We sell construction kits to toy and gift shops, and the range has no powered figure. We need a motorised toy robot kit with two claw arms, which a child builds and then sets rolling across the floor.

1. Volume: 50,000 kits a year.
2. A child of eight builds it without glue or soldering, using no tool but a small screwdriver. It can be taken apart and built again.
3. It stands about 200 mm tall to the top of its head. With the arms in any position it stays within 240 mm long, 140 mm wide and 240 mm high.
4. It weighs no more than 200 g with its cells.
5. On fresh cells it rolls forward over a smooth indoor floor at 0.2 m/s or more. It stays upright wherever the arms are.
6. While it rolls, the arms wave in turn, each through at least 50 degrees and at least once a second. The claws are for show and carry nothing.
7. It runs on two AA cells (3 V), draws about 0.9 W when running, and has an on/off switch.
8. If a child holds a wheel or an arm while the motor runs, nothing may overheat and nothing may be damaged.
9. With the robot switched off, a wheel withstands the torque test of EN 71-1, 0.34 N m.
10. The cells can be reached only with a tool, and opening their compartment leaves no small fastener loose.
11. The body and face carry full-colour printed artwork.

---

**What the numbers ask for**

One wave a second means 60 turns a minute if an arm waves once per wheel turn. At that speed, 0.2 m/s needs a wheel of 64 mm. I choose 63 mm wheels and a slightly faster axle, about 73 rpm.

The heaviest load comes from a hand. The test torque of 0.34 N m is eleven times what the motor gives in normal running.

**One motor for wheels and arms**

A second motor for the arms would add its own draw to the 0.9 W. Instead, each drive wheel carries a crank pin 17 mm from its centre, and a pair of 135 mm links joins it to the arm's tail, 33 mm behind the shoulder. The shoulder is 134 mm from the axle. Shortest plus longest is 152 mm against 167 mm for the other two, so the crank turns fully and the arm rocks through 63 degrees. A 13 mm crank would give only about 47 degrees.

The cranks stand opposite each other, so the arms alternate. A key on each axle end lets a wheel go fully home one way only. Turned wrongly, it stops 10 mm short.

**Narrow body, upright cells**

Cells laid across the body need about 60 mm with spring, contacts and walls. That would take the robot to about 144 mm wide. I stand them in a case in the back, which keeps the body 39 mm wide inside and the robot 123 mm over its pins.

This puts 46 g of cells about 42 mm behind the axle, a moment of 1,930 g mm. Both arms weigh about 6 g; even if all of it sat at the claw tips, 97 mm ahead, that is 580 g mm. The tail wheel stays down. The price is that the cells sit about 146 mm above the floor.

**Flat board where the artwork goes**

Moulded body sides of about 135 cm² each, in 1.5 mm ABS, would weigh 43 g the pair. Cells and motor already take 63 g of the 200 g. I use 2 mm paper-faced foam board for sides, face, tail shelves, arms and links. It is light, takes print and is cut with steel-rule dies. Slots are 0.2 mm narrower than the board and gripping holes 0.3 mm smaller than their pins, so the pieces should hold without glue.

Board is weak at a pivot. Every moving hole is therefore 8.8 mm on a smooth 8.5 mm spigot, never on a split pin. Two link strips straddle each arm, so the pull stays within about 1 mm of the arm's plane. Stiffeners stand square to the arm and keep it from bending sideways.

**Gearing: 96 to 1 in two stages**

The motor is a bought 130-size unit, taken at 7,000 rpm under load. One worm stage of 96 to 1 at module 0.8 would need a 77 mm gear, larger than the drive wheel. Spur stages of 4 to 1 would need four, since three give only 64. I use a worm on 24 teeth, then 12 teeth on 48.

- Speed: 7,000 / 96 = 73 rpm, or 0.24 m/s.
- Running torque at the axle: 0.9 mN m × 96 × 0.35 = 30 mN m. Rolling drag at 5% of 1.8 N on a 31.5 mm radius takes 3 mN m, and the arms' weight a little more.
- Stalled torque: 2.6 mN m × 96 × 0.35 = 87 mN m. Against a wall the wheels slip first, at about 0.5 × 1.8 N × 31.5 mm = 28 mN m.
- Wheel test: 0.34 N m / 19.2 mm = 17.7 N on a tooth 5 mm wide, about 18 MPa with a form factor of 0.25. The worm then pushes the motor along its shaft with 8.9 N, so ribs in both shells stop the motor at each end.

The worm's lead angle is 6.3 degrees, so I expect it to hold the wheels when switched off. Worm, axle and axle gear are acetal and the compound gear is nylon. The worm's thread is 0.15 mm thinner than normal backlash would make it, so the mesh stays free when the nylon swells.

**Moulded pieces and one pin**

At 50,000 a year the plastic pieces justify moulds. Housing shells, battery case, cover, drive wheels, shoulder tube and castor leg are ABS. Most walls are 1.2 to 1.5 mm, with draft on most faces that leave the mould, and the shoulder tube is cored from one side.

One polypropylene snap pin serves fifteen places, eleven in grey and four in red. Its shank is 2.4 mm long and bottoms before the head can clamp the 2 mm board. I estimate 15 N to push it in and 30 N to pull it out.

The tail wheel trails its swivel by 16 mm. With floor friction of 0.3, each newton of load turns it with 4.8 N mm, over twice the estimated friction of its acetal bearing.

**Current, leads and a stall**

Current runs from the plus contact through a resettable fuse and a slide switch to the motor and back. Running at 0.3 A is below the 0.4 A that the fuse holds. A stall draws about 1 A and trips it at 0.8 A. At 2.4 V a stall draws only 1 A × 2.4 / 3 = 0.8 A, so weaker cells may not trip it.

The child lays two leads in a cleat and traps their bare ends in two eyelets with soft caps. No lead crosses a moving joint, and a knot inside the case spares the solder.

**Building and service**

The factory supplies the motor module greased and screwed shut, and the battery case wired. The child pins both to one body side, adds shelves and shoulder tube, closes the other side, and then fits face, castor, wheels, links and arms. On each side the red pins go in last; cells and cover follow.

Once its links are off, a wheel comes off when a screwdriver tip presses its latch through a window in the hub. The cover screw has a 1.6 mm neck in a 1.8 mm hole, and its 2.2 mm thread cannot drop through.

**Check against the brief**

1. 50,000 a year: met, with moulds, dies and bought parts.
2. Built by a child with a screwdriver: to be tested, above all the 30 N pull on the pins. Taking it apart and building it again: not shown yet; the grip of slots and holes must be tested over repeated builds.
3. Size: met. The head is 199.5 mm high. With the arms at their worst, the robot is 210 mm long, 123 mm wide and 216 mm high.
4. Mass: to be weighed. My budget is 160 g; adding up the pieces gives nearer 180 g.
5. Speed: 0.24 m/s by calculation, to be tested. Standing upright: met at rest. A sudden stop may tip it forward because the cells sit high; to be tested, and if it tips, the battery case must sit lower.
6. Arms: the 63 degree sweep is met. The rate is 1.2 waves a second if the motor holds 7,000 rpm.
7. Power: 3 V × 0.3 A = 0.9 W, to be measured. Two AA cells and switch: met.
8. Held wheel or arm: missed in part. There is no slip clutch. Near the ends of the arm's swing, crank and link come into line and the link force rises steeply, so a held arm can dent the holes in the board. Before release, each arm must be joined to its tail by a sprung joint at the shoulder, which gives 63 degrees either way. Its spring is still to be worked out: it must drive the waving arm, yet give before the board dents. The claw is already short enough for an arm held anywhere in its swing. Held at its lowest, it clears the links by 4.4 mm as they swing past, and by about 2 mm with all play taken up. A claw 5 mm longer would clear them by about 0.5 mm, less than the 2.5 mm of play, and they could catch it. But the sprung joint also lets a hand press the arm below its swing, and about 3 degrees more (4.4 mm at 86 mm) bring the claw to the links. So the arm also needs a stop on the body, just below its lowest; this is still to be worked out. Heating on weak cells, below the fuse's reach, is to be tested; if the motor gets too hot, it must have a thermal cut-out before release. The model that follows has no sprung joint, stop or cut-out yet.
9. Wheel torque: the teeth carry it by calculation, with 18 MPa against about 40 MPa for moist nylon. The axle's ends, which the latch slits weaken, are still to be worked out; the whole path is to be tested.
10. Cells behind a tool: met, as a screw and a tongue hold the cover. No loose fastener: the screw cannot drop out, but whether it can be wound back out through the thread it has cut in the cover is to be tested. If it can, it needs a retaining washer on its neck before release, and the tower under the cover must be wider to take it.
11. Printed artwork: open. The board takes print, but the artwork is still to be drawn.

design.py (build123d, millimetres) builds the pieces and their assembly, and ends with product, the parts list, where each made piece names the folder of its shop programs. Its other words: bodies: what moves as one, the first standing still; joins: how the copies of a body hold; joints: a tree, each at 0 in the pose drawn; holds_by: the pair that keeps a setting, or hand, or load; stops: copies that meet at the end of a range; loops: pins that close a linkage; couples: gears, screws, belts and cables; rolls: how it runs on the floor; cables: drawn only; order: each copy with the way it comes from, and how far; show: about six seconds of the product at work; along: threaded on before the wire is fixed; yearly: how many are made in a year; spec: the ratings, loads, sizes and flows of such a product; drives: what moves each axis; tools: tool points with their payload. Part 1 of 2:

FILE: design.py
"""Clawbot: a motorised kit robot of die-cut foam board on a moulded motor module.

+X is the robot's left, it faces -Y, and the drive axle lies over the origin.
Pieces that stand along the robot are drawn with X aft, Y up and Z to its left.
"""
from math import acos, atan2, cos, degrees, hypot, pi, radians, sin, sqrt, tan

from build123d import *


# ---------------------------------------------------------------- materials
BOARD = 2
GRIP, SQUEEZE = 0.3, 0.2  # a hole that grips is this much smaller than its pin, and a slot this much narrower than the board
DIE_R = 0.5  # least corner of a die
WALL = 1.5  # of the mouldings
RIB = 1.2  # at its root
DRAFT, RIB_DRAFT, BOSS_DRAFT = 1, 0.55, 0.7  # degrees
SEAT = 3  # length of a seat that grips, and so has no draft
LEAD_IN = 0.3
OVER = 0.05  # a round barb is drawn this much larger than the oval that it is trimmed to

# ---------------------------------------------------------------- linkage: a crank and rocker on each side
WHEEL_R = 31.5
AXLE = (0, WHEEL_R)
SHOULDER = (16.5, 164.5)
CRANK, LINK, LEVER = 17, 135, 33  # the arms swing 63 degrees; each claw passes its links by 13 mm, and by 10 with all play taken up
CRANK_ANGLE = 25  # the left crank, above aft
LEVER_SET = 5  # the lever's hole lies this many degrees under the line of the upper arm
LINK_W = 22

# ---------------------------------------------------------------- across the robot, from its middle
BODY_X = 19.5  # inner face of a body side
WHEEL_X, WHEEL_W = 36, 9
LINK_GAP = 1.5  # between wheel and link
LAYER_GAP = 0.15  # on each side of a layer of board on its spigot
END_PLAY = 0.4
CRANK_X = WHEEL_X + WHEEL_W + LINK_GAP  # face of the crank boss
STACK = 4 * BOARD + 5 * LAYER_GAP  # link, two discs and link on the crank; link, disc, arm and link at the top
STACK_X = [CRANK_X + LAYER_GAP + k * (BOARD + LAYER_GAP) for k in range(4)]  # inner faces
ARM_X = STACK_X[2]

# ---------------------------------------------------------------- snap pins, and the spigots that the board turns on
HEAD_D, HEAD_FOOT_D, HEAD_H, HEAD_TOP = 13.6, 11.8, 6.2, 2
HEAD_RIM, HEAD_FLARE_R = 1.1, 17  # from the top down to the widest line, and the hollow flank under it
SLOT_L, SLOT_W, SLOT_H = 7, 1.2, 1.1
PIN_D, PIN_L, PIN_SEAT_D = 6, BOARD + END_PLAY, 6.1  # the shank under the head, and its seat in a spigot
SOCKET_D, STEM_D, BARB_D, PIN_BORE = 4.7, 4.6, 5.4, 2.6
NECK_L, BARB_L, BARB_LAND = WALL + 0.1, 2.2, 0.3
BARB_BACK = (BARB_D - STEM_D) / 2  # a ramp of 45 degrees: a pin goes in with 15 N, and comes out again with about 30
SLIT_W, SLIT_L = 1.4, 8.5
BARB_ROOM = 6
PIVOT_D, PIVOT_HOLE, THRUST_D = 8.5, 8.8, 12  # a smooth spigot, its hole in the board, and the face behind the board
TUBE_POCKET = 5.7
TUBE_SEAT_D, TUBE_SEAT_OUT = 12.6, 0.5  # the ring in a body side, whose hole the arm's flange passes
TUBE_FLANGE_D = 14.4
TUBE_THRUST_X = ARM_X - END_PLAY / 2
TUBE_END = TUBE_THRUST_X + PIN_L

# ---------------------------------------------------------------- body side, face and tail
LEAN = 16.5  # of chest, face and back
FRONT, SKIRT_Z, CHEST_Z, CHEST_R = -22.3, 22.5, 88.5, 20
EYE_S = 107.5  # up the chest's edge to the eyes
EYE_X, EYE_R = 20, 8.3
JAW_X, JAW_TOP, JAW_FOOT = 24.5, -20.8, -26.7  # from the eyes
CHIN_X, CHIN_FOOT, CHIN_R = 14.7, -32.5, 5
MOUTH_W, MOUTH_H, MOUTH_Y = 17.5, 7, -23
CROWN, NAPE = (49, 187), (58, 179.7)
TAIL_END, TAIL_TOP, TAIL_FOOT = 113, 86.5, 43
SKIRT_END, TAIL_ROOT, SKIRT_R = 38, 62, 8
SHELF_Y, SHELF_Z = 92, (47.3, 80.8)
SHELF_FRONT, SHELF_BACK = 65, 110
SHELF_TAB_L, SHELF_TAB_OUT, TAB_R = 23, 3, 1.5
HOUSING_PINS = [(2, 78), (27, 43)]
CASE_PIN, CASE_PIN_PITCH = (37, 164), 52

# ---------------------------------------------------------------- arm, from the shoulder
ARM_HALF, ARM_BELLY, ARM_TAIL = 11.2, 16.6, 44
ARM_STEP = (-30.3, -25)
ELBOW_OUT, ELBOW_IN, ELBOW_R, ARM_TAIL_R = -73.6, -58.7, 11, 13
WRIST_OUT, WRIST_IN = (-86.5, -28.7), (-64.5, -30.2)
CLAW_X, CLAW_ROOT = -77, -33.3
JAW = [(24, -42.2), (17.3, -64), (7.7, -64), (7.7, -57.5), (10.7, -57.5)]  # knuckle, tip and tooth, from the claw's middle
UPPER_RIB_AT, UPPER_RIB_L, UPPER_TAB_L = (-39, 0), 61, 44
FORE_RIB_AT, FORE_RIB_L, FORE_TAB_L, FORE_ANGLE = (-71.5, -15.5), 35, 17, 72
STIFFENER_H, STIFFENER_TAB_OUT = 7, 5

# ---------------------------------------------------------------- drive wheel
TREAD_RIBS, TREAD_H = 120, 0.4
WHEEL_WALL = 1.2
DISH_R, DISH_FLOOR_R, DISH_H = 19.5, 18.3, 7
HUB_X, HUB_D, HUB_PLAY = 22.5, 9.8, 0.1
CRANK_RIB = 0.9

# ---------------------------------------------------------------- axle and gears: 24 x 4 = 96 to 1
SQUARE, SQUARE_R, AXLE_END = 5, 0.8, 39.5
LATCH_ROOT, LATCH_AT, LATCH_END, LATCH_T, LATCH_SLIT = 25, 33, 35, 1.2, 1.1  # the tongue that holds a wheel on
LATCH_W, LATCH_H, LATCH_PLAY = 2.4, 0.6, 0.3  # its barb, and the barb's room in the hub's window
KEY_L, KEY_W, KEY_R, KEY_PLAY = 10, 1.8, 3.35, 0.15  # opposite the latch: a wheel that is turned wrongly stops this far short
PRESS = 0.08  # it only steadies pieces that a shoulder, a barb or the cover holds
WORM_PRESS = 0.04  # the motor's shaft is knurled to 2.15 under the worm, and drawn plain
JOURNAL_D, BEARING_D, THRUST_X = 7, 7.2, 12.5
AXLE_COLLAR_D, GEAR_SQUARE, AXLE_GROOVE, AXLE_WEB = 11, 7.2, 1.4, 2.6
SPUR_M, PINION_Z, GEAR_Z, SHIFT = 0.8, 12, 48, 0.3
WORM_M, WORM_WHEEL_Z, WORM_D = 0.8, 24, 7.2  # the teeth bear 1 N m at a wheel
WORM_ROOM = 0.1  # the worm wheel's teeth are straight, for a straight pull, and this much thinner for the lead
WORM_THINNING = 0.15  # of the worm's thread, so that the mesh stays free once the nylon wheel has swollen
PRESSURE_ANGLE, BACKLASH = 20, 0.15  # degrees, modules
GEAR_X, GEAR_W, GEAR_HUB_D, GEAR_HUB_L, GEAR_RIM_R = 7.5, 5, 13, 10, 16
WORM_WHEEL_W, WORM_WHEEL_RIM, PINION_FOOT, PINION_END, WORM_L = 4, 2.2, 4.2, 11, 13
GEAR_PIN_D, GEAR_PIN_L, GEAR_PIN_HOLE, GEAR_BORE = 2, 20, 2.05, 2.1  # ISO 2338
GEAR_PIN_ANGLE = 38  # seen from the axle
SPUR_CENTRES = SPUR_M * (PINION_Z + GEAR_Z) / 2
WORM_WHEEL_R = WORM_M * WORM_WHEEL_Z / 2
WORM_LEAD = pi * WORM_M
RATIO = WORM_WHEEL_Z * GEAR_Z / PINION_Z
GEAR_PIN = (SPUR_CENTRES * cos(radians(GEAR_PIN_ANGLE)), SPUR_CENTRES * sin(radians(GEAR_PIN_ANGLE)))
GEAR_PIN_X = (PINION_END - WORM_WHEEL_W / 2 - GEAR_PIN_L) / 2

# ---------------------------------------------------------------- 130 motor, shaft down
MOTOR_D, MOTOR_FLATS, MOTOR_L = 20.1, 15.1, 25  # as type FA-130
MOTOR_NOSE_D, MOTOR_NOSE_L, MOTOR_BELL_D, MOTOR_BELL_L = 6.15, 1.7, 9.9, 2.3
MOTOR_SHAFT_D, MOTOR_SHAFT_L, MOTOR_OVERALL, WORM_GAP = 2, 9.4, 38, 2
TAG_PITCH, TAG_AT, TAG_OUT, MOTOR_SADDLE = 10, 22.5, 3, 12
MOTOR_LIFT = 10.7  # the motor's face over the gear pin
NIP = 0.05  # the shells' screws close their seats this much on the motor's two bosses and on the eyelets
NOSE_RIB_W, GUSSET_L, GUSSET_END = 11, 4.5, 5.5
MOTOR_AT = (GEAR_PIN[0] - WORM_WHEEL_R - WORM_D / 2, GEAR_PIN[1] + MOTOR_LIFT)  # its front face, from the axle

# ---------------------------------------------------------------- housing, from the axle
HOUSING_FOOT, HOUSING_STEP, HOUSING_TOP, HOUSING_BROW = -8.5, 22.7, 57.5, -17.3
HOUSING_BACK, SHELL_WALL = 34, 1.3
BULGE_R, BULGE_X = 23.5, 14.5
BEARING_BOSS_D, BEARING_BOSS_X = 10.4, 22
SCREWS = [(-9.5, 31.5), (25, 48.5), (25, 0.5)]
SCREW_D, SCREW_L, SCREW_HEAD_D, PILOT_D, SCREW_HOLE = 2.2, 8, 4.2, 1.8, 2.5
BOSS_D, BOSS_CORE_D, WELL_D, WELL_BOSS_D, SPIGOT_L, WELL_FLOOR = 4.8, 2.4, 4.8, 7.2, 1.2, 1.8
TERMINALS = (27, 38)  # heights in the back wall
EYELET_D, EYELET_BORE, EYELET_FLANGE_D, EYELET_FLANGE, EYELET_L = 4, 3.4, 6.5, 0.4, 6
CAP_D, CAP_WAIST_D, CAP_H = 8, 5, 5  # a knob for finger and thumb
CAP_STEM_L, CAP_NOSE_L, CAP_BORE, CAP_SQUEEZE = 5.5, 1.5, 1.8, 0.15  # Shore 90 A: it goes in and out with about 20 N
CLEAT_AT, CLEAT_W, CLEAT_OUT, CLEAT_FLOOR, CLEAT_END, CLEAT_GAP = 49, 3, 3, 4, 9, 1.1  # it nips the leads by their insulation

# ---------------------------------------------------------------- battery case: Y up the back from the upper pin, Z aft
CASE_TOP, CASE_FLOOR = 11, -12
CASE_FOOT, CASE_RIM = -69, 7
CELL_D, CELL_L, CELL_X, CELL_Z = 14.3, 50.3, 7.8, -0.6  # IEC LR6 (AA)
CRADLE_R, CRADLES = 7.4, (-8, -32)
STRIP, CONTACT_W, BRIDGE_W, CONTACT_FOOT, CONTACT_TOP = 0.5, 11, 26.6, -7, 4
CONTACT_TAIL_W, CONTACT_TAIL_H, CONTACT_EYE = 3.4, 2.7, 1.5  # the cover holds each contact down by its tail
TAIL_NOTCH = 8  # room for the soldering iron
PIP_D, PIP_H = 3, 0.5  # an emboss that centres a spring or meets a cell's nub
GUIDE_LIP, GUIDE_TOP = 0.8, -3  # the least nub, 1 mm, reaches past the lips; a reversed cell does not
SPRING_D, SPRING_WIRE, SPRING_L, SPRING_FREE, SPRING_COILS = 5, 0.45, 5, 9, 4
BRIDGE_Y = CASE_TOP - WALL - 0.2  # back of the bridge contact
CONTACT_Y = BRIDGE_Y - 2 * STRIP - PIP_H - SPRING_L - CELL_L  # back of the two end contacts
SWITCH_W, SWITCH_H, SWITCH_T, SWITCH_PITCH, SWITCH_PIN_L, SWITCH_PIN_W = 12.7, 6.4, 6.7, 4.7, 3.5, 1.2
KNOB, KNOB_L, SWITCH_TRAVEL = 3, 5.5, 3
SWITCH_AT = (0, CASE_FOOT + WALL + 0.1, 3.5)  # the middle of its face
FUSE_D, FUSE_T, FUSE_PITCH, FUSE_WIRE, FUSE_AT = 7.4, 3.1, 5.1, 0.5, (13, -55.8, -3)  # as type MF-R040
COVER_SCREW, LEAD_NOTCH_X, LEAD_NOTCH = (0, -52.6), -12, 3.2
COVER_SCREW_L, COVER_SCREW_THREAD, COVER_SCREW_NECK = 12, 5, 1.6  # captive: its thread can't drop through the cover's hole
TOWER_D, TOWER_L = 5, COVER_SCREW_L - COVER_SCREW_THREAD - WALL  # under the cover; the undone thread lies in it
TONGUE_W, TONGUE_PLAY, TONGUE_BRIDGE_W, TONGUE_BRIDGE_H = 8, 0.25, 14, 4.2
COVER_RIB_Y, COVER_RIB_H, SHUT_OFF = (-40, -8), 2, 3  # the last in degrees
LEAD_D = 1.2

# ---------------------------------------------------------------- tail castor
TAIL_WHEEL_R, TAIL_WHEEL_HALF, TAIL_RECESS_R = 19, 3, 10
TAIL_HUB_R, STUB_D, STUB_BORE, STUB_END, TAIL_BORE = 5.7, 8, 5.8, 4.3, 8.3
CASTOR_Y, TRAIL, CASTOR_ANGLE = 75, 16, -15  # the floor turns it with over twice the friction of its bearing
LEG_BACK, LEG_T, LEG_W, CROWN_W, CROWN_FOOT, CROWN_TOP = -7, 2.7, 12, 10.4, 41.5, 45.3
CROWN_FALL = 0.6
CASTOR_BEARING_D, CASTOR_FLANGE_D, CASTOR_POCKET, CASTOR_BEARING_OUT = 9, 14, 6.4, 0.4
SPINDLE_D, SPINDLE_TIP_D, SPINDLE_PLAY, SPINDLE_CONE = 6, 4.4, 0.2, (51, 66)
SPINDLE_BARB_D, SPINDLE_BARB_L, SPINDLE_SLIT_L, PIVOT_FACE_D = 5.3, 2.6, 9, 2.4
CASTOR_BEARING_FOOT, CASTOR_BEARING_TOP = SHELF_Z[0] - BOARD / 2 - CASTOR_BEARING_OUT, SHELF_Z[1] + BOARD / 2 + CASTOR_BEARING_OUT
LOWER_JOURNAL_TOP = SHELF_Z[0] + BOARD / 2 + WALL
SPINDLE_TOP = CASTOR_BEARING_TOP - BOARD  # the tail's weight rests on its tip
UPPER_JOURNAL_TOP = SPINDLE_TOP - SPINDLE_BARB_L - END_PLAY

FOOT = (Align.CENTER, Align.CENTER, Align.MIN)


# ================================================================ geometry
def polar(origin, length, angle):
    return (origin[0] + length * cos(radians(angle)), origin[1] + length * sin(radians(angle)))


def heading(a, b):
    return degrees(atan2(b[1] - a[1], b[0] - a[0]))


def linkage(crank_angle):
    """Crank pin and link top at this angle of the crank."""
    pin = polar(AXLE, CRANK, crank_angle)
    span = hypot(pin[0] - SHOULDER[0], pin[1] - SHOULDER[1])
    opening = degrees(acos((span**2 + LEVER**2 - LINK**2) / (2 * span * LEVER)))
    return pin, polar(SHOULDER, LEVER, heading(SHOULDER, pin) + opening)


def on_chest(up, back=0):
    """A point so far up the chest's edge, and so far behind it."""
    return polar(polar((FRONT, CHEST_Z), up, 90 - LEAN), back, -LEAN)


def on_back(up, aft=0):
    """A point so far up the back from the battery case's upper pin, and so far behind it."""
    return polar(polar(CASE_PIN, up, 90 + LEAN), aft, LEAN)


def both_sides(half):
    """The corners of an outline that is symmetric about X = 0, from those of its right half."""
    return [*half, *[(-x, y, r) for x, y, r in reversed(half)]]


def slot(centre, length, width, angle=0):
    """The corners of a slot for a tab."""
    return [(*polar(polar(centre, a * length / 2, angle), b * width / 2, angle + 90), 0) for a, b in ((-1, -1), (1, -1), (1, 1), (-1, 1))]


def outline(corners, plane=Plane.XY):
    """A face from its corners (x, y, radius)."""
    with BuildSketch(plane) as sketch:
        Polygon(*[c[:2] for c in corners], align=None)
        for x, y, radius in corners:
            if radius:
                fillet(sketch.vertices().sort_by_distance((x, y, 0))[0], radius)
    if sketch.sketch.faces()[0].normal_at().dot(plane.z_dir) < 0:
        return outline(corners[::-1], plane)
    return sketch.sketch


def turned(points):
    """A solid of revolution about Z from its section (radius, z)."""
    with BuildPart() as part:
        with BuildSketch(Plane.XZ):
            Polygon(*points, align=None)
        revolve(axis=Axis.Z)
    return part.part


def peg(at, diameter, start, end, draft=BOSS_DRAFT):
    """A boss or a core pin along Z that has this diameter at start and thins toward end."""
    tip = diameter / 2 - abs(end - start) * tan(radians(draft))
    return Pos(*at) * turned([(0, start), (diameter / 2, start), (tip, end), (0, end)])


def rib(x0, x1, y0, y1, start, end, draft=RIB_DRAFT):
    """A rib or a core blade along Z that has these sizes at start and thins toward end."""
    less = 2 * abs(end - start) * tan(radians(draft))
    with BuildPart() as part:
        for z, shrink in ((start, 0), (end, less)):
            with BuildSketch(Plane.XY.offset(z)), Locations(((x0 + x1) / 2, (y0 + y1) / 2)):
                Rectangle(abs(x1 - x0) - shrink, abs(y1 - y0) - shrink)
        loft(ruled=True)
    return part.part


def socket(at, face):
    """The hole that a pin snaps into, through a wall whose outside lies at Z = face."""
    r = SOCKET_D / 2
    return Pos(*at, face) * turned([(0, 0.2), (r + LEAD_IN + 0.2, 0.2), (r, -LEAD_IN), (r, -WALL - 0.3), (0, -WALL - 0.3)])


def pin_seat():
    """The stepped hole that takes a pin in the end of a spigot, from Z = 0: the shank's seat, and the wall that the barb snaps behind."""
    seat, r, through = PIN_SEAT_D / 2, SOCKET_D / 2, -PIN_L - WALL - 0.3
    return turned([(0, 0), (seat + LEAD_IN, 0), (seat, -LEAD_IN), (seat - 0.02, -PIN_L), (r + 0.2, -PIN_L), (r, -PIN_L - 0.2), (r, through), (0, through)])


def spigot():
    """It stands on Z = 0 and carries four layers of board, which the pin in its end keeps on and can't clamp."""
    r, taper = PIVOT_D / 2, STACK / 2 * tan(radians(RIB_DRAFT))
    return turned([(0, 0), (r + taper, 0), (r - taper, STACK - LEAD_IN), (r - taper - LEAD_IN, STACK), (0, STACK)])


def spigot_bore():
    """The pin's seat in a spigot, and the room for its barb, which is open through the flange behind."""
    return Pos(0, 0, STACK) * pin_seat() + peg((0, 0), BARB_ROOM, -WALL, STACK - PIN_L - WALL)


def bar_pocket(x0, x1, width):
    """The core that hollows a round bar along X from its -Z side."""
    r, depth = width / 2, PIVOT_D
    flare = depth * tan(radians(DRAFT))
    with BuildPart() as part:
        with BuildSketch(Plane.YZ.offset(x0 - 1)):
            with BuildLine():
                ThreePointArc((r, 0), (0, r), (-r, 0))
                Polyline((-r, 0), (-r - flare, -depth), (r + flare, -depth), (r, 0))
            make_face()
        extrude(amount=x1 - x0 + 2, dir=(1, 0, 0))
        add(rib(x0 - flare / 2, x1 + flare / 2, -depth, depth, -depth, depth, RIB_DRAFT), mode=Mode.INTERSECT)
    return part.part


def teeth(module, count, shift=0, plane=Plane.XY, thinner=0):
    """The face of an involute gear, with a tooth on +X."""
    pitch, alpha = module * count / 2, radians(PRESSURE_ANGLE)
    base, tip, root = pitch * cos(alpha), pitch + module * (1 + shift), pitch - module * (1.25 - shift)
    involute = lambda angle: tan(angle) - angle
    thickness = module * (pi / 2 + 2 * shift * tan(alpha) - BACKLASH / 2) - thinner
    half = lambda r: degrees(thickness / (2 * pitch) + involute(alpha) - involute(acos(min(base / r, 1))))
    low = max(base, root)
    flank = [low + (tip - low) * k / 4 for k in range(5)]
    with BuildSketch(plane) as sketch:
        with BuildLine():
            for k in range(count):
                at = lambda r, angle: polar((0, 0), r, 360 * k / count + angle)
                for way in (-1, 1):
                    Spline(*[at(r, way * half(r)) for r in flank])
                    if low > root:
                        Line(at(root, way * half(low)), at(low, way * half(low)))
                ThreePointArc(at(tip, -half(tip)), at(tip, 0), at(tip, half(tip)))
                ThreePointArc(at(root, half(low)), at(root, 180 / count), at(root, 360 / count - half(low)))
        make_face()
    return sketch.sketch


# ================================================================ die-cut foam board
NECK = on_back(0, CASE_RIM + WALL)
CASE_PINS = [CASE_PIN, on_back(-CASE_PIN_PITCH)]
SIDE_OUTLINE = [
    (FRONT, SKIRT_Z, 3), (SKIRT_END, SKIRT_Z, SKIRT_R), (TAIL_ROOT, TAIL_FOOT, SKIRT_R), (TAIL_END, TAIL_FOOT, 1), (TAIL_END, TAIL_TOP, 1),
    (NECK[0] + (NECK[1] - TAIL_TOP) * tan(radians(LEAN)), TAIL_TOP, 3), (*NECK, 2), (*NAPE, 2), (*CROWN, 6),
    (*on_chest(EYE_S + EYE_R - 0.5, BOARD), DIE_R),
    (*on_chest(EYE_S - EYE_R + GRIP / 2, BOARD), 0), (*on_chest(EYE_S - EYE_R + GRIP / 2), DIE_R),  # the tab between eye and jaw
    (*on_chest(EYE_S + JAW_TOP - GRIP / 2), DIE_R), (*on_chest(EYE_S + JAW_TOP - GRIP / 2, BOARD), 0),
    (*on_chest(EYE_S + JAW_FOOT, BOARD), 0), (*on_chest(EYE_S + JAW_FOOT), DIE_R),  # the notch for the jaw
    (FRONT, CHEST_Z, CHEST_R),
]
SIDE_HOLES = [(AXLE, BEARING_BOSS_D + 0.6), (SHOULDER, TUBE_SEAT_D - GRIP), *[(at, PIN_D - GRIP) for at in HOUSING_PINS + CASE_PINS]]
SIDE_SLOTS = [slot((SHELF_Y, z), SHELF_TAB_L, BOARD - SQUEEZE) for z in SHELF_Z]

FACE_OUTLINE = both_sides([
    (CHIN_X, CHIN_FOOT, CHIN_R), (CHIN_X, JAW_FOOT, DIE_R), (JAW_X, JAW_FOOT, DIE_R), (JAW_X, JAW_TOP, DIE_R), (BODY_X, JAW_TOP, 0),
    (BODY_X, -EYE_R, 0), (EYE_X + EYE_R, -EYE_R, EYE_R - 0.1), (EYE_X + EYE_R, EYE_R, EYE_R - 0.1),
])
MOUTH = both_sides([(MOUTH_W / 2, MOUTH_Y + way * MOUTH_H / 2, MOUTH_H / 2 - 0.1) for way in (-1, 1)])

SHELF_OUTLINE = both_sides([
    (BODY_X, SHELF_FRONT - SHELF_Y, 1), (BODY_X, -SHELF_TAB_L / 2, 0),
    *[(BODY_X + BOARD + SHELF_TAB_OUT, way * SHELF_TAB_L / 2, TAB_R) for way in (-1, 1)],
    (BODY_X, SHELF_TAB_L / 2, 0), (BODY_X, SHELF_BACK - SHELF_Y, 1),
])
SHELF_HOLES = [((0, CASTOR_Y - SHELF_Y), CASTOR_BEARING_D - GRIP)]

ARM_OUTLINE = [
    (ARM_TAIL, -ARM_BELLY, ARM_TAIL_R), (ARM_TAIL, ARM_HALF, ARM_TAIL_R), (ELBOW_OUT, ARM_HALF, ELBOW_R), (*WRIST_OUT, 3),
    *[(CLAW_X - x, y, DIE_R) for x, y in JAW], (CLAW_X, CLAW_ROOT, DIE_R), *[(CLAW_X + x, y, DIE_R) for x, y in reversed(JAW)],
    (*WRIST_IN, DIE_R), (ELBOW_IN, -ARM_HALF, DIE_R), (ARM_STEP[0], -ARM_HALF, DIE_R), (ARM_STEP[1], -ARM_BELLY, DIE_R),
]
ARM_HOLES = [((0, 0), PIVOT_HOLE), (polar((0, 0), LEVER, -LEVER_SET), PIVOT_D - GRIP)]  # it turns at the shoulder, and grips the sleeve that the links turn on
ARM_SLOTS = [slot(UPPER_RIB_AT, UPPER_TAB_L, BOARD - SQUEEZE), slot(FORE_RIB_AT, FORE_TAB_L, BOARD - SQUEEZE, FORE_ANGLE)]


def stiffener_outline(length, tab):
    """A strip with round ends that stands on Y = 0; its plain tab is squeezed in the arm's slot."""
    return both_sides([(tab / 2, -BOARD - STIFFENER_TAB_OUT, TAB_R), (tab / 2, 0, 0), (length / 2, 0, DIE_R), (length / 2, STIFFENER_H, STIFFENER_H - 0.7)])


UPPER_RIB_OUTLINE = stiffener_outline(UPPER_RIB_L, UPPER_TAB_L)
FORE_RIB_OUTLINE = stiffener_outline(FORE_RIB_L, FORE_TAB_L)
LINK_HOLES = [((x, 0), PIVOT_HOLE) for x in (0, LINK)]


def die_cut(corners, holes=(), slots=(), thickness=BOARD):
    with BuildPart() as part:
        with BuildSketch():
            add(outline(corners))
            for at, diameter in holes:
                with Locations(at):
                    Circle(diameter / 2, mode=Mode.SUBTRACT)
            for cut in slots:
                add(outline(cut), mode=Mode.SUBTRACT)
        extrude(amount=thickness)
    return part.part


def make_body_side():
    return die_cut(SIDE_OUTLINE, SIDE_HOLES, SIDE_SLOTS)


def make_face_plate():
    return die_cut(FACE_OUTLINE, slots=[MOUTH])


def make_tail_shelf():
    return die_cut(SHELF_OUTLINE, SHELF_HOLES)


def make_claw_arm():
    return die_cut(ARM_OUTLINE, ARM_HOLES, ARM_SLOTS)


def make_upper_arm_stiffener():
    return die_cut(UPPER_RIB_OUTLINE)


def make_forearm_stiffener():
    return die_cut(FORE_RIB_OUTLINE)


def make_link():
    with BuildPart() as part:
        with BuildSketch():
            SlotCenterPoint((LINK / 2, 0), (LINK, 0), LINK_W)
            for at, diameter in LINK_HOLES:
                with Locations(at):
                    Circle(diameter / 2, mode=Mode.SUBTRACT)
        extrude(amount=BOARD)
    return part.part


def make_spacer_disc():
    with BuildPart() as part:
        with BuildSketch():
            Circle(LINK_W / 2)
            Circle(PIVOT_HOLE / 2, mode=Mode.SUBTRACT)
        extrude(amount=BOARD)
    return part.part


# ================================================================ connectors
def barb_trim(stem, barb, start, end):
    """What lies outside an oval barb, which passes its hole all round once the prongs have sprung along Y."""
    with BuildPart() as part:
        with BuildSketch(Plane.XY.offset(start)):
            Circle(barb)
            Ellipse(stem / 2 + OVER, barb / 2, mode=Mode.SUBTRACT)
        extrude(amount=end - start)
    return part.part


def make_snap_pin():
    """Grey or red. The head stands on Z = 0. The shank's end seats on the socket, so the head can't clamp the board."""
    neck, barb, tip = -PIN_L, -PIN_L - NECK_L, -PIN_L - NECK_L - BARB_L
    ceiling, rim = HEAD_H - HEAD_TOP, HEAD_H - HEAD_RIM
    skirt, taper = HEAD_FOOT_D / 2 - RIB, PIN_L / 2 * tan(radians(BOSS_DRAFT))
    with BuildPart() as part:
        with BuildSketch(Plane.XZ):
            with BuildLine():
                Polyline(
                    (HEAD_D / 2, rim), (HEAD_D / 2 - 0.05, HEAD_H - 0.35), (HEAD_D / 2 - 0.4, HEAD_H),
                    (0, HEAD_H), (0, ceiling - 0.5), (PIN_BORE / 2 - 0.2, ceiling - 0.5), (PIN_BORE / 2, tip), (STEM_D / 2 - 0.2, tip),
                    (BARB_D / 2 + OVER, barb - BARB_BACK - BARB_LAND), (BARB_D / 2 + OVER, barb - BARB_BACK - OVER), (STEM_D / 2, barb), (STEM_D / 2, neck),
                    (PIN_D / 2 - taper - 0.1, neck), (PIN_D / 2 - taper, neck + LEAD_IN), (PIN_D / 2 + taper, 0), (PIN_D / 2 + taper + 0.05, ceiling),
                    (skirt - 0.1, ceiling), (skirt, 0), (HEAD_FOOT_D / 2, 0),
                )
                RadiusArc((HEAD_FOOT_D / 2, 0), (HEAD_D / 2, rim), HEAD_FLARE_R)
            make_face()
        revolve(axis=Axis.Z)
        # two prongs, with the barb cut back where they can't spring
        add(rib(-PIN_D / 2 - 0.4, PIN_D / 2 + 0.4, -SLIT_W / 2, SLIT_W / 2, tip, tip + SLIT_L), mode=Mode.SUBTRACT)
        add(barb_trim(STEM_D, BARB_D, tip, barb), mode=Mode.SUBTRACT)
        with BuildSketch(Plane.XY.offset(HEAD_H)):
            SlotOverall(SLOT_L, SLOT_W)
        extrude(amount=-SLOT_H, mode=Mode.SUBTRACT)
    return part.part


def make_link_sleeve():
    """Its flange lies under Z = 0, behind the inner link."""
    with BuildPart() as part:
        add(peg((0, 0), THRUST_D, -WALL, 0, DRAFT))
        add(spigot())
        add(spigot_bore(), mode=Mode.SUBTRACT)
    return part.part


def make_shoulder_tube():
    """Two rings seat it in the body sides. An arm turns on each smooth end, between a flange and the pin's head."""
    r, seat, flange, outside, thrust = PIVOT_D / 2, TUBE_SEAT_D / 2, BODY_X - WALL, BODY_X + BOARD, TUBE_THRUST_X
    half = [
        (flange - 0.1, r), (flange, TUBE_FLANGE_D / 2), (BODY_X, TUBE_FLANGE_D / 2), (BODY_X, seat),
        (outside, seat), (outside + TUBE_SEAT_OUT, seat - TUBE_SEAT_OUT), (outside + TUBE_SEAT_OUT + 0.05, r),
        (thrust - WALL - 0.1, r), (thrust - WALL, THRUST_D / 2), (thrust, THRUST_D / 2), (thrust, r), (TUBE_END - LEAD_IN, r), (TUBE_END, r - LEAD_IN), (TUBE_END, 0),
    ]
    middle = (outside + thrust) / 2
    pockets = [(RIB / 2, BODY_X + 0.3), (outside + 2 * TUBE_SEAT_OUT, middle - RIB / 2), (middle + RIB / 2, thrust - WALL - 0.1)]
    with BuildPart() as part:
        with BuildSketch():
            Polygon(*half, *[(-x, y) for x, y in reversed(half)], align=None)
        revolve(axis=Axis.X)
        for way in (-1, 1):
            for x0, x1 in pockets:
                add(bar_pocket(*sorted((way * x0, way * x1)), TUBE_POCKET), mode=Mode.SUBTRACT)
            add(Rot(0, way * 90, 0) * Pos(0, 0, TUBE_END) * pin_seat(), mode=Mode.SUBTRACT)
    return part.part


# ================================================================ wheels
def tread(z, less):
    """The ribbed outline of the tyre at this height."""
    pitch, top = 360 / TREAD_RIBS, WHEEL_R - less
    points = [polar((0, 0), r, pitch * (k + share)) for k in range(TREAD_RIBS) for r, share in ((top, -0.22), (top, 0.22), (top - TREAD_H, 0.5))]
    with BuildSketch(Plane.XY.offset(z)) as sketch:
        Polygon(*points, align=None)
    return sketch.sketch


def square_core(size, start, end, draft=0):
    """A square with round corners along Z that has this size at start and grows toward end."""
    with BuildPart() as part:
        for z, more in ((start, 0), (end, abs(end - start) * tan(radians(draft)))):
            with BuildSketch(Plane.XY.offset(z)):
                RectangleRounded(size + 2 * more, size + 2 * more, SQUARE_R + more)
        loft(ruled=True)
    return part.part


def latch_window(reach):
    """From the middle of the hub outward along X. A screwdriver's tip presses the latch in through it."""
    half = LATCH_W / 2 + LATCH_PLAY
    with BuildPart() as part:
        with BuildSketch(Plane.YZ), Locations((0, LATCH_AT - LATCH_PLAY - WHEEL_X)):
            Rectangle(2 * half, LATCH_END - LATCH_AT + 2 * LATCH_PLAY, align=(Align.CENTER, Align.MIN))
        extrude(amount=reach)
    return part.part


def make_drive_wheel():
    """Z = 0 is the tyre's inner face; the crank lies on +X."""
    floor, hub_end, boss_top = WHEEL_W - DISH_H, HUB_X - WHEEL_X, WHEEL_W + LINK_GAP
    rim, under, back = WHEEL_R - TREAD_H - WHEEL_WALL, WHEEL_W - WHEEL_WALL, floor - WHEEL_WALL
    with BuildPart() as part:
        loft([tread(0, 0), tread(WHEEL_W, WHEEL_W * tan(radians(DRAFT)))], ruled=True)
        # the dish in its outer face, and the hollow behind its rim
        add(turned([(0, floor), (DISH_FLOOR_R, floor), (DISH_R - 0.1, WHEEL_W - 0.4), (DISH_R + 0.3, WHEEL_W), (0, WHEEL_W)]), mode=Mode.SUBTRACT)
        add(turned([(0, 0), (rim, 0), (rim - 0.15, under), (DISH_R + WHEEL_WALL, under), (DISH_FLOOR_R + WHEEL_WALL, back + 0.5), (DISH_FLOOR_R + WHEEL_WALL - 0.5, back), (0, back)]), mode=Mode.SUBTRACT)
        # the crank: a hollow boss, and the spigot that the links turn on
        boss = THRUST_D / 2
        add(Pos(CRANK, 0) * turned([(0, back), (boss - 0.1, back), (boss, floor), (boss - 0.15, boss_top), (0, boss_top)]))
        add(Pos(CRANK, 0, boss_top) * spigot())
        add(Pos(CRANK, 0, boss_top) * spigot_bore(), mode=Mode.SUBTRACT)
        add(peg((CRANK, 0), THRUST_D - 2 * WHEEL_WALL, 0, boss_top - WALL, DRAFT), mode=Mode.SUBTRACT)
        add(rib(CRANK + boss - WHEEL_WALL / 2, rim + WHEEL_WALL / 2, -CRANK_RIB / 2 - 0.05, CRANK_RIB / 2 + 0.05, under, floor))
        # the hub: a tapered square, with a window for the axle's latch on the crank's side and a keyway opposite
        add(peg((0, 0), HUB_D, back, hub_end))
        add(square_core(SQUARE + HUB_PLAY, AXLE_END - WHEEL_X, hub_end, BOSS_DRAFT), mode=Mode.SUBTRACT)
        add(latch_window(HUB_D), mode=Mode.SUBTRACT)
        half = KEY_W / 2 + KEY_PLAY + 0.1
        add(rib(-KEY_R - KEY_PLAY - 0.1, 0, -half, half, hub_end, hub_end + KEY_L + END_PLAY), mode=Mode.SUBTRACT)
    return part.part


def make_tail_wheel():
    """It runs on the leg's stub; the end of its hub lies between the stub and the pin's head."""
    r, web, bore, hole = TAIL_WHEEL_R, STUB_END + END_PLAY / 2, TAIL_BORE / 2, PIN_D / 2 + 0.25
    with BuildPart() as part:
        with BuildSketch(Plane.XZ) as section:
            Polygon(
                (hole, web + BOARD), (hole, web), (bore - 0.07, web), (bore, -TAIL_WHEEL_HALF), (TAIL_HUB_R - 0.05, -TAIL_WHEEL_HALF), (TAIL_HUB_R, 0),
                (TAIL_RECESS_R + WALL - 0.4, 0), (TAIL_RECESS_R + WALL, 1.9), (r - WALL - 0.1, 0.9), (r - WALL, -TAIL_WHEEL_HALF), (r, -TAIL_WHEEL_HALF),
                (r - 0.1, 2.2), (TAIL_RECESS_R, 3.6), (TAIL_RECESS_R - 0.4, WALL), (TAIL_HUB_R, WALL), (TAIL_HUB_R - 0.1, web + BOARD),
                align=None,
            )
            fillet(section.vertices().sort_by_distance((r, 2.2, 0))[0], 1.5)
        revolve(axis=Axis.Z)
    return part.part


def make_castor_bearing():
    """Along X, which is the height over the floor. It stands between the shelves; the leg's spindle runs in its two bores and bears on its roof."""
    r, flange, foot, top = CASTOR_BEARING_D / 2, CASTOR_FLANGE_D / 2, CASTOR_BEARING_FOOT, CASTOR_BEARING_TOP
    low, high, wall = SHELF_Z[0] + BOARD / 2, SHELF_Z[1] - BOARD / 2, UPPER_JOURNAL_TOP - WALL
    with BuildPart() as part:
        with BuildSketch():
            Polygon(
                (foot, 0), (foot, r - LEAD_IN), (foot + LEAD_IN, r), (low, r), (low, flange), (low + RIB, flange), (low + RIB + 0.1, r),
                (high - RIB - 0.1, r), (high - RIB, flange), (high, flange), (high, r), (top - LEAD_IN, r), (top, r - LEAD_IN), (top, 0),
                align=None,
            )
        revolve(axis=Axis.X)
        for x0, x1 in ((LOWER_JOURNAL_TOP, wall), (UPPER_JOURNAL_TOP, SPINDLE_TOP)):
            add(bar_pocket(x0, x1, CASTOR_POCKET), mode=Mode.SUBTRACT)
        add(Rot(0, 90, 0) * castor_bores(), mode=Mode.SUBTRACT)
    return part.part


def castor_bores():
    """Along Z: the two bores of the castor's bearing, each with a lead-in from below."""
    lower, upper = (SPINDLE_D + SPINDLE_PLAY) / 2, (SPINDLE_TIP_D + SPINDLE_PLAY) / 2
    foot, wall = CASTOR_BEARING_FOOT, UPPER_JOURNAL_TOP - WALL
    return turned([
        (0, foot), (lower + LEAD_IN, foot), (lower, foot + LEAD_IN), (lower, LOWER_JOURNAL_TOP + 0.5), (upper + LEAD_IN + 0.2, wall - 0.2),
        (upper, wall + LEAD_IN), (upper, UPPER_JOURNAL_TOP + 0.2), (0, UPPER_JOURNAL_TOP + 0.2),
    ])


def spindle_slit():
    """Along Y. It lies in the plane of the trail, so the tail's weight bends the prongs edgewise."""
    return Rot(-90, 0, 0) * rib(-SPINDLE_D / 2, SPINDLE_D / 2, -SLIT_W / 2, SLIT_W / 2, SPINDLE_TOP + 0.1, SPINDLE_TOP - SPINDLE_SLIT_L)


def make_castor_leg():
    """The spindle stands on Y and snaps into its bearing; the leg is cranked, so that the wheel trails on the middle line."""
    stub, face, half = (TRAIL, TAIL_WHEEL_R), LEG_BACK + LEG_T, LEG_W / 2
    heel, r, tip = CROWN_TOP - CROWN_FALL, SPINDLE_D / 2, SPINDLE_TIP_D / 2
    barb, peak, upright = SPINDLE_TOP - SPINDLE_BARB_L, SPINDLE_BARB_D / 2 + OVER, Rot(-90, 0, 0)
    with BuildPart() as part:
        # the crown, just clear of the bearing's foot
        extrude(outline([(CROWN_FOOT, LEG_BACK, 0), (heel, LEG_BACK, 0), (CROWN_TOP, 0, 0), (CROWN_TOP - 0.2, half, 0), (CROWN_FOOT + 0.3, half, 0)], Plane.YZ), half, both=True)
        plan = both_sides([(CROWN_W / 2 + 0.2, LEG_BACK, 0), (CROWN_W / 2, CROWN_W / 2, CROWN_W / 2 - 0.3)])
        extrude(outline(plan, Plane.XZ), -SPINDLE_TOP, mode=Mode.INTERSECT)
        # the leg and the wheel's hollow stub
        foot = TAIL_WHEEL_R - half
        leg = [(-half, heel, 0), (-half, CROWN_FOOT - 4, 6), (TRAIL - half + 2, foot, half - 1), (TRAIL + half, foot, half - 1), (TRAIL + half, TAIL_WHEEL_R + 3, 6), (half, heel, 0)]
        extrude(outline(leg, Plane.XY.offset(LEG_BACK)), LEG_T)
        add(peg(stub, STUB_D, face, STUB_END))
        add(peg(stub, STUB_BORE, LEG_BACK, STUB_END - WALL), mode=Mode.SUBTRACT)
        add(socket(stub, STUB_END), mode=Mode.SUBTRACT)
        # the spindle, grooved to keep its walls even; its split tip is both catch and thrust pivot
        add(upright * turned([
            (0, heel - 0.5), (r, heel - 0.5), (r, SPINDLE_CONE[0]), (tip, SPINDLE_CONE[1]), (tip, barb), (peak, barb), (peak, barb + BARB_LAND),
            (tip - 0.2, SPINDLE_TOP - 0.6), (PIVOT_FACE_D / 2, SPINDLE_TOP), (0, SPINDLE_TOP),
        ]))
        add(upright * barb_trim(SPINDLE_TIP_D, SPINDLE_BARB_D, barb, SPINDLE_TOP), mode=Mode.SUBTRACT)
        add(spindle_slit(), mode=Mode.SUBTRACT)
        for way in (-1, 1):
            add(rib(-AXLE_GROOVE / 2, AXLE_GROOVE / 2, CASTOR_BEARING_FOOT + 1, SPINDLE_CONE[1], way * (r + 0.5), way * AXLE_WEB / 2, DRAFT), mode=Mode.SUBTRACT)
    return part.part


# ================================================================ gearing but for the axle's ends
def axle_end():
    """The tapered square along +X, with its latch: a tongue on the +Y side that clicks into the wheel's hub. The key on -Y lets the wheel on one way only."""
    flat = lambda x: SQUARE / 2 + (AXLE_END - x) * tan(radians(BOSS_DRAFT))
    inside, face, top = flat(LATCH_AT) - LATCH_T, flat(LATCH_AT), JOURNAL_D / 2
    with BuildPart() as part:
        add(Rot(0, 90, 0) * square_core(SQUARE, AXLE_END, HUB_X, BOSS_DRAFT))
        chamfer(part.faces().sort_by(Axis.X)[-1].edges(), 0.4)
        for way in (-1, 1):
            add(rib(LATCH_ROOT, LATCH_END + LATCH_SLIT, inside - LATCH_SLIT, inside, way * top, 0), mode=Mode.SUBTRACT)
            add(rib(LATCH_END, LATCH_END + LATCH_SLIT, inside - LATCH_SLIT, top, way * top, 0), mode=Mode.SUBTRACT)
        barb = [(LATCH_AT, face - 0.3, 0), (LATCH_END - 0.1, face - 0.3, 0), (LATCH_END - 0.1, face, 0), (LATCH_AT + 0.4, face + LATCH_H, 0), (LATCH_AT, face + LATCH_H, 0)]
        extrude(outline(barb), LATCH_W / 2, both=True)
        key = [(HUB_X, -SQUARE / 2 + 0.5, 0), (HUB_X, -KEY_R, 0), (HUB_X + KEY_L, -KEY_R, 0.2), (HUB_X + KEY_L, -SQUARE / 2 + 0.5, 0)]
        extrude(outline(key), KEY_W / 2, both=True)
    return part.part


def make_axle():
    """Along X. Keys and latches lie on opposite sides, so the wheels go on only with their cranks opposite."""
    hub_foot, along_x = GEAR_X - GEAR_HUB_L / 2, Rot(0, 90, 0)
    r, collar = JOURNAL_D / 2, AXLE_COLLAR_D / 2
    with BuildPart() as part:
        # journals, a thrust collar on the right, and the shoulder and square for the gear
        add(along_x * turned([
            (0, -HUB_X), (r, -HUB_X), (r, -THRUST_X), (collar, -THRUST_X), (collar, -THRUST_X + WALL), (r, -THRUST_X + WALL + 0.1),
            (r, hub_foot - WALL - 0.1), (collar, hub_foot - WALL), (collar, hub_foot), (r, hub_foot), (r, HUB_X), (0, HUB_X),
        ]))
        add(along_x * square_core(GEAR_SQUARE, hub_foot, THRUST_X - 0.8))
        add(along_x * square_core(GEAR_SQUARE - 0.1, THRUST_X - 0.8, THRUST_X - 0.7))
        for angle in (0, 180):
            add(Rot(0, 0, angle) * axle_end())
        # a groove on each side keeps the walls even and holds grease
        grooves = [(-HUB_X + 0.5, -THRUST_X - 0.2), (-THRUST_X + WALL + 0.3, hub_foot - WALL - 0.3), (hub_foot + 0.2, HUB_X - 0.5)]
        for x0, x1 in grooves:
            for way in (-1, 1):
                add(rib(x0, x1, -AXLE_GROOVE / 2, AXLE_GROOVE / 2, way * collar, way * AXLE_WEB / 2, DRAFT), mode=Mode.SUBTRACT)
    return part.part


def make_axle_gear():
    hub, seat = GEAR_HUB_L / 2, GEAR_SQUARE - PRESS
    with BuildPart() as part:
        extrude(teeth(SPUR_M, GEAR_Z, -SHIFT), GEAR_W / 2, both=True)
        for way in (-1, 1):
            add(turned([(0, way * WALL / 2), (GEAR_RIM_R - 0.2, way * WALL / 2), (GEAR_RIM_R, way * GEAR_W / 2), (0, way * GEAR_W / 2)]), mode=Mode.SUBTRACT)
            add(peg((0, 0), GEAR_HUB_D, 0, way * hub, DRAFT))
        add(square_core(seat, -SEAT / 2, SEAT / 2), mode=Mode.SUBTRACT)
        for way in (-1, 1):
            add(square_core(seat, way * SEAT / 2, way * hub, 2 * DRAFT), mode=Mode.SUBTRACT)
    return part.part


def make_compound_gear():
    """The worm's wheel, about Z = 0, and the pinion above it."""
    half = WORM_WHEEL_W / 2
    shoulder = SPUR_M * (PINION_Z / 2 + 1 + SHIFT) + 0.3
    with BuildPart() as part:
        extrude(teeth(WORM_M, WORM_WHEEL_Z, thinner=WORM_ROOM), half, both=True)
        add(peg((0, 0), 2 * shoulder, half, PINION_FOOT, DRAFT))
        extrude(teeth(SPUR_M, PINION_Z, SHIFT, Plane.XY.offset(PINION_FOOT)), PINION_END - PINION_FOOT)
        # it is cored from below, in two steps
        hub, step, ceiling = GEAR_BORE / 2 + WALL, shoulder - WALL, PINION_FOOT - WALL
        rim, web = WORM_WHEEL_R - 1.25 * WORM_M - WORM_WHEEL_RIM, half - WORM_WHEEL_RIM
        add(turned([(hub, -half), (rim + 0.1, -half), (rim, web), (step + 0.1, web), (step, ceiling), (hub + 0.1, ceiling)]), mode=Mode.SUBTRACT)
        r = GEAR_BORE / 2  # a running fit from end to end, so without draft
        add(turned([(0, -half), (r + LEAD_IN, -half), (r, -half + LEAD_IN), (r, PINION_END - LEAD_IN), (r + LEAD_IN, PINION_END), (0, PINION_END)]), mode=Mode.SUBTRACT)
    return part.part


def make_worm():
    """One start, right-handed; the motor's shaft enters at the top."""
    tip, root = WORM_D / 2 + WORM_M, WORM_D / 2 - 1.25 * WORM_M
    gap = lambda r: WORM_LEAD / 4 + WORM_M * BACKLASH / 4 + WORM_THINNING / 2 + (r - WORM_D / 2) * tan(radians(PRESSURE_ANGLE))
    with BuildPart() as turn:
        with BuildLine() as path:
            Helix(WORM_LEAD, WORM_LEAD, WORM_D / 2)
        with BuildSketch(Plane.XZ):
            Polygon((root, -gap(root)), (tip + 0.1, -gap(tip + 0.1)), (tip + 0.1, gap(tip + 0.1)), (root, gap(root)), align=None)
        sweep(path=path.line, is_frenet=True)
    with BuildPart() as part:
        Cylinder(tip, WORM_L, align=FOOT, rotation=(0, 0, 45))
        chamfer(part.edges().filter_by(GeomType.CIRCLE), tip - root + 0.1)
        for k in range(-1, int(WORM_L / WORM_LEAD) + 2):
            add(Pos(0, 0, k * WORM_LEAD) * turn.part, mode=Mode.SUBTRACT)
        r = (MOTOR_SHAFT_D - WORM_PRESS) / 2
        add(turned([(0, 0), (r, 0), (r, WORM_L - LEAD_IN), (r + LEAD_IN, WORM_L), (0, WORM_L)]), mode=Mode.SUBTRACT)
    return part.part


# ================================================================ housing
def housing_outline(inset):
    outside, inside = max(1.6 - inset, 0.9), 0.6 + inset
    return outline([
        (FRONT + inset, HOUSING_FOOT + inset, outside), (HOUSING_BACK - inset, HOUSING_FOOT + inset, outside), (HOUSING_BACK - inset, HOUSING_TOP - inset, outside),
        (HOUSING_BROW + inset, HOUSING_TOP - inset, outside), (HOUSING_BROW + inset, HOUSING_STEP - inset, inside), (FRONT + inset, HOUSING_STEP - inset, outside),
    ])


def housing_block(inset, bulge):
    """Half of the housing, less this much all round. The bulge under it covers the axle gear."""
    with BuildPart() as part:
        extrude(housing_outline(inset), BODY_X - inset, taper=DRAFT)
        fillet(part.faces().sort_by(Axis.Z)[-1].edges(), max(1 - inset, 0.4))
        if bulge:
            with BuildSketch():
                Circle(BULGE_R - inset)
                with Locations((FRONT + inset, 0)):
                    Rectangle(3 * BULGE_R, 2 * BULGE_R, align=(Align.MIN, Align.MAX), mode=Mode.INTERSECT)
            extrude(amount=bulge - inset, taper=DRAFT)
    return part.part

def terminal_hole(height):
    return Pos(HOUSING_BACK - WALL / 2, height, 0) * Solid.make_cylinder((EYELET_D - NIP) / 2, 2 * WALL, Plane((-WALL, 0, 0), z_dir=(1, 0, 0)))


def shell(bulge, pin_boss_end, pin_end):
    """What the two shells have alike. Z = 0 is the seam. The inside is."""
    floor = BODY_X - SHELL_WALL
    motor_x, motor_y = MOTOR_AT
    r = BEARING_D / 2
    with BuildPart() as part:
        add(housing_block(0, bulge))
        add(housing_block(SHELL_WALL, bulge if bulge > SHELL_WALL else 0), mode=Mode.SUBTRACT)
        # the axle's bearing
        thrust = THRUST_X + END_PLAY / 2
        mouth = r + (BEARING_BOSS_X - thrust) * tan(radians(BOSS_DRAFT))
        add(peg((0, 0), BEARING_BOSS_D, floor, thrust))
        add(turned([(0, floor), (BEARING_BOSS_D / 2, floor), (BEARING_BOSS_D / 2, BEARING_BOSS_X - 0.4), (BEARING_BOSS_D / 2 - 0.4, BEARING_BOSS_X), (0, BEARING_BOSS_X)]))
        add(turned([(0, thrust), (mouth + LEAD_IN, thrust), (mouth, thrust + LEAD_IN), (r, BEARING_BOSS_X), (0, BEARING_BOSS_X)]), mode=Mode.SUBTRACT)
        # the gear pin's boss
        add(peg(GEAR_PIN, BOSS_D + 0.4, floor, pin_boss_end))
        r = GEAR_PIN_HOLE / 2
        add(Pos(*GEAR_PIN) * turned([(0, pin_boss_end), (r + LEAD_IN, pin_boss_end), (r, pin_boss_end + LEAD_IN), (r, pin_end), (0, pin_end)]), mode=Mode.SUBTRACT)
        add(peg(GEAR_PIN, BOSS_CORE_D + 0.2, BODY_X, pin_end + RIB), mode=Mode.SUBTRACT)
        # the motor's cradle: two ribs nip its nose and its end boss, one keeps the can from turning, and two under the roof stop its end beside the shaft
        add(rib(motor_x - NOSE_RIB_W / 2, motor_x + NOSE_RIB_W / 2, motor_y - RIB + 0.05, motor_y + 0.05, floor, 0))
        add(rib(motor_x - RIB / 2, motor_x + RIB / 2, motor_y - GUSSET_L, motor_y - RIB / 2, floor, GUSSET_END))  # a gusset against the worm's thrust
        add(rib(motor_x - MOTOR_D / 2 - 2, motor_x + MOTOR_D / 2 + 2, motor_y + MOTOR_SADDLE, motor_y + MOTOR_SADDLE + RIB, floor, 0))
        end = motor_y + MOTOR_L + MOTOR_BELL_L + 0.05
        add(rib(motor_x - MOTOR_BELL_D / 2 - 2.5, motor_x + MOTOR_BELL_D / 2 + 2.5, end - RIB - 0.3, end - 0.3, floor, 0))
        for x in (motor_x - MOTOR_BELL_D / 3, motor_x + MOTOR_BELL_D / 3):
            add(rib(x - RIB / 2, x + RIB / 2, end - 0.8, HOUSING_TOP - SHELL_WALL / 2, floor, 0))
        with Locations(Plane((motor_x, end, 0), z_dir=(0, -1, 0))):
            Cylinder((MOTOR_BELL_D - NIP) / 2, MOTOR_BELL_L, align=FOOT, mode=Mode.SUBTRACT)
        with BuildSketch(Plane((motor_x, motor_y, 0), x_dir=(1, 0, 0), z_dir=(0, 1, 0))):
            Circle(MOTOR_D / 2 + 0.1)
            Rectangle(MOTOR_D + 1, MOTOR_FLATS + 0.2, mode=Mode.INTERSECT)
        extrude(amount=MOTOR_L, mode=Mode.SUBTRACT)
        with Locations(Plane((motor_x, motor_y, 0), z_dir=(0, 1, 0))):
            Cylinder((MOTOR_NOSE_D - NIP) / 2, 3 * RIB, mode=Mode.SUBTRACT)
        for y, z in HOUSING_PINS:
            add(peg((y, z - WHEEL_R), PIVOT_D, floor, BODY_X - WALL))
            add(socket((y, z - WHEEL_R), BODY_X), mode=Mode.SUBTRACT)
        for height in TERMINALS:
            add(terminal_hole(height), mode=Mode.SUBTRACT)
    return part.part


def make_left_shell():
    floor = BODY_X - SHELL_WALL
    with BuildPart() as part:
        add(shell(BULGE_X, PINION_END + END_PLAY / 2, GEAR_PIN_X + GEAR_PIN_L + 0.3))
        # the cleat on its back
        y0, y1 = CLEAT_AT - CLEAT_W / 2, CLEAT_AT + CLEAT_W / 2
        add(rib(HOUSING_BACK - SHELL_WALL / 2, HOUSING_BACK + CLEAT_OUT, y0, y1, 0, CLEAT_FLOOR))
        add(rib(HOUSING_BACK + CLEAT_GAP - 0.15, HOUSING_BACK + CLEAT_OUT - 0.1, y0 + 0.1, y1 - 0.1, CLEAT_FLOOR, CLEAT_END))
        for at in SCREWS:  # each boss goes into the other shell as a dowel
            add(peg(at, BOSS_D + 0.4, floor, 0))
            r = BOSS_D / 2
            add(Pos(*at) * turned([(0, 0), (r - 0.1, 0), (r - 0.1, LEAD_IN - SPIGOT_L), (r - 0.1 - LEAD_IN, -SPIGOT_L), (0, -SPIGOT_L)]))
            add(peg(at, PILOT_D, -SPIGOT_L, SCREW_L - WELL_FLOOR), mode=Mode.SUBTRACT)
            add(peg(at, BOSS_CORE_D + 0.2, BODY_X, SCREW_L - WELL_FLOOR + RIB), mode=Mode.SUBTRACT)
    return part.part


def make_right_shell():
    floor = BODY_X - SHELL_WALL
    with BuildPart() as part:
        add(shell(SHELL_WALL, (WORM_WHEEL_W + END_PLAY) / 2, -GEAR_PIN_X))
        for at in SCREWS:  # wells for the heads
            add(peg(at, WELL_BOSS_D + 0.4, floor, 0))
            add(peg(at, WELL_D + 0.4, BODY_X, SPIGOT_L + WELL_FLOOR), mode=Mode.SUBTRACT)
            add(peg(at, BOSS_D - 0.05, 0, SPIGOT_L, 0), mode=Mode.SUBTRACT)
            add(peg(at, SCREW_HOLE, 0, floor, 0), mode=Mode.SUBTRACT)
        mirror(about=Plane.XY, mode=Mode.REPLACE)
    return part.part


def make_terminal_cap():
    """A soft, hollow bung. The bare end of a lead sinks into its stem wherever it lies, and is pressed on the eyelet's bore."""
    r, tip, knob = (EYELET_BORE + CAP_SQUEEZE) / 2, -CAP_STEM_L, CAP_H - WALL
    with BuildPart() as part:
        with BuildSketch(Plane.XZ):
            Polygon(
                (0, CAP_H), (0, WALL), (CAP_BORE / 2 - 0.1, WALL), (CAP_BORE / 2, tip), (r - 0.3, tip), (r, tip + CAP_NOSE_L), (r, 0),
                (CAP_WAIST_D / 2, 0), (CAP_WAIST_D / 2 + 0.1, knob - 1), (CAP_D / 2, knob), (CAP_D / 2 - 0.1, CAP_H - 0.4), (CAP_D / 2 - 0.5, CAP_H),
                align=None,
            )
        revolve(axis=Axis.Z)
    return part.part


# ================================================================ battery case, of which only the floor shows
def case_block(inset, top=CASE_RIM):
    corners = both_sides([(BODY_X - inset, y, 2.2 - inset) for y in (CASE_FOOT + inset, CASE_TOP - inset)])
    with BuildPart() as part:
        extrude(outline(corners, Plane.XY.offset(top)), CASE_FLOOR + inset - top, taper=RIB_DRAFT)
        fillet(part.faces().sort_by(Axis.Z)[0].edges(), 1.9 - inset)
    return part.part


def knob_notch():
    x, _, z = SWITCH_AT
    half = (KNOB + SWITCH_TRAVEL) / 2 + 0.8
    return rib(x - half, x + half, CASE_FOOT - 1, CASE_FOOT + WALL + 0.4, CASE_RIM, z - KNOB / 2 - 0.4, SHUT_OFF)


def lead_notch():
    return rib(LEAD_NOTCH_X - LEAD_NOTCH / 2, LEAD_NOTCH_X + LEAD_NOTCH / 2, CASE_FOOT - 1, CASE_FOOT + WALL + 0.4, CASE_RIM, CASE_RIM - LEAD_NOTCH, SHUT_OFF)


def grip_pocket(x, width, y0, y1, foot):
    """The room for a contact or the switch: it grips both edges at its foot, and opens toward the rim."""
    half = (width - PRESS) / 2
    with BuildPart() as part:
        add(rib(x - half, x + half, y0, y1, foot, foot + SEAT - 0.5, 0))
        add(rib(x - half, x + half, y0, y1, foot + SEAT - 0.5, CASE_RIM, -BOSS_DRAFT))
    return part.part
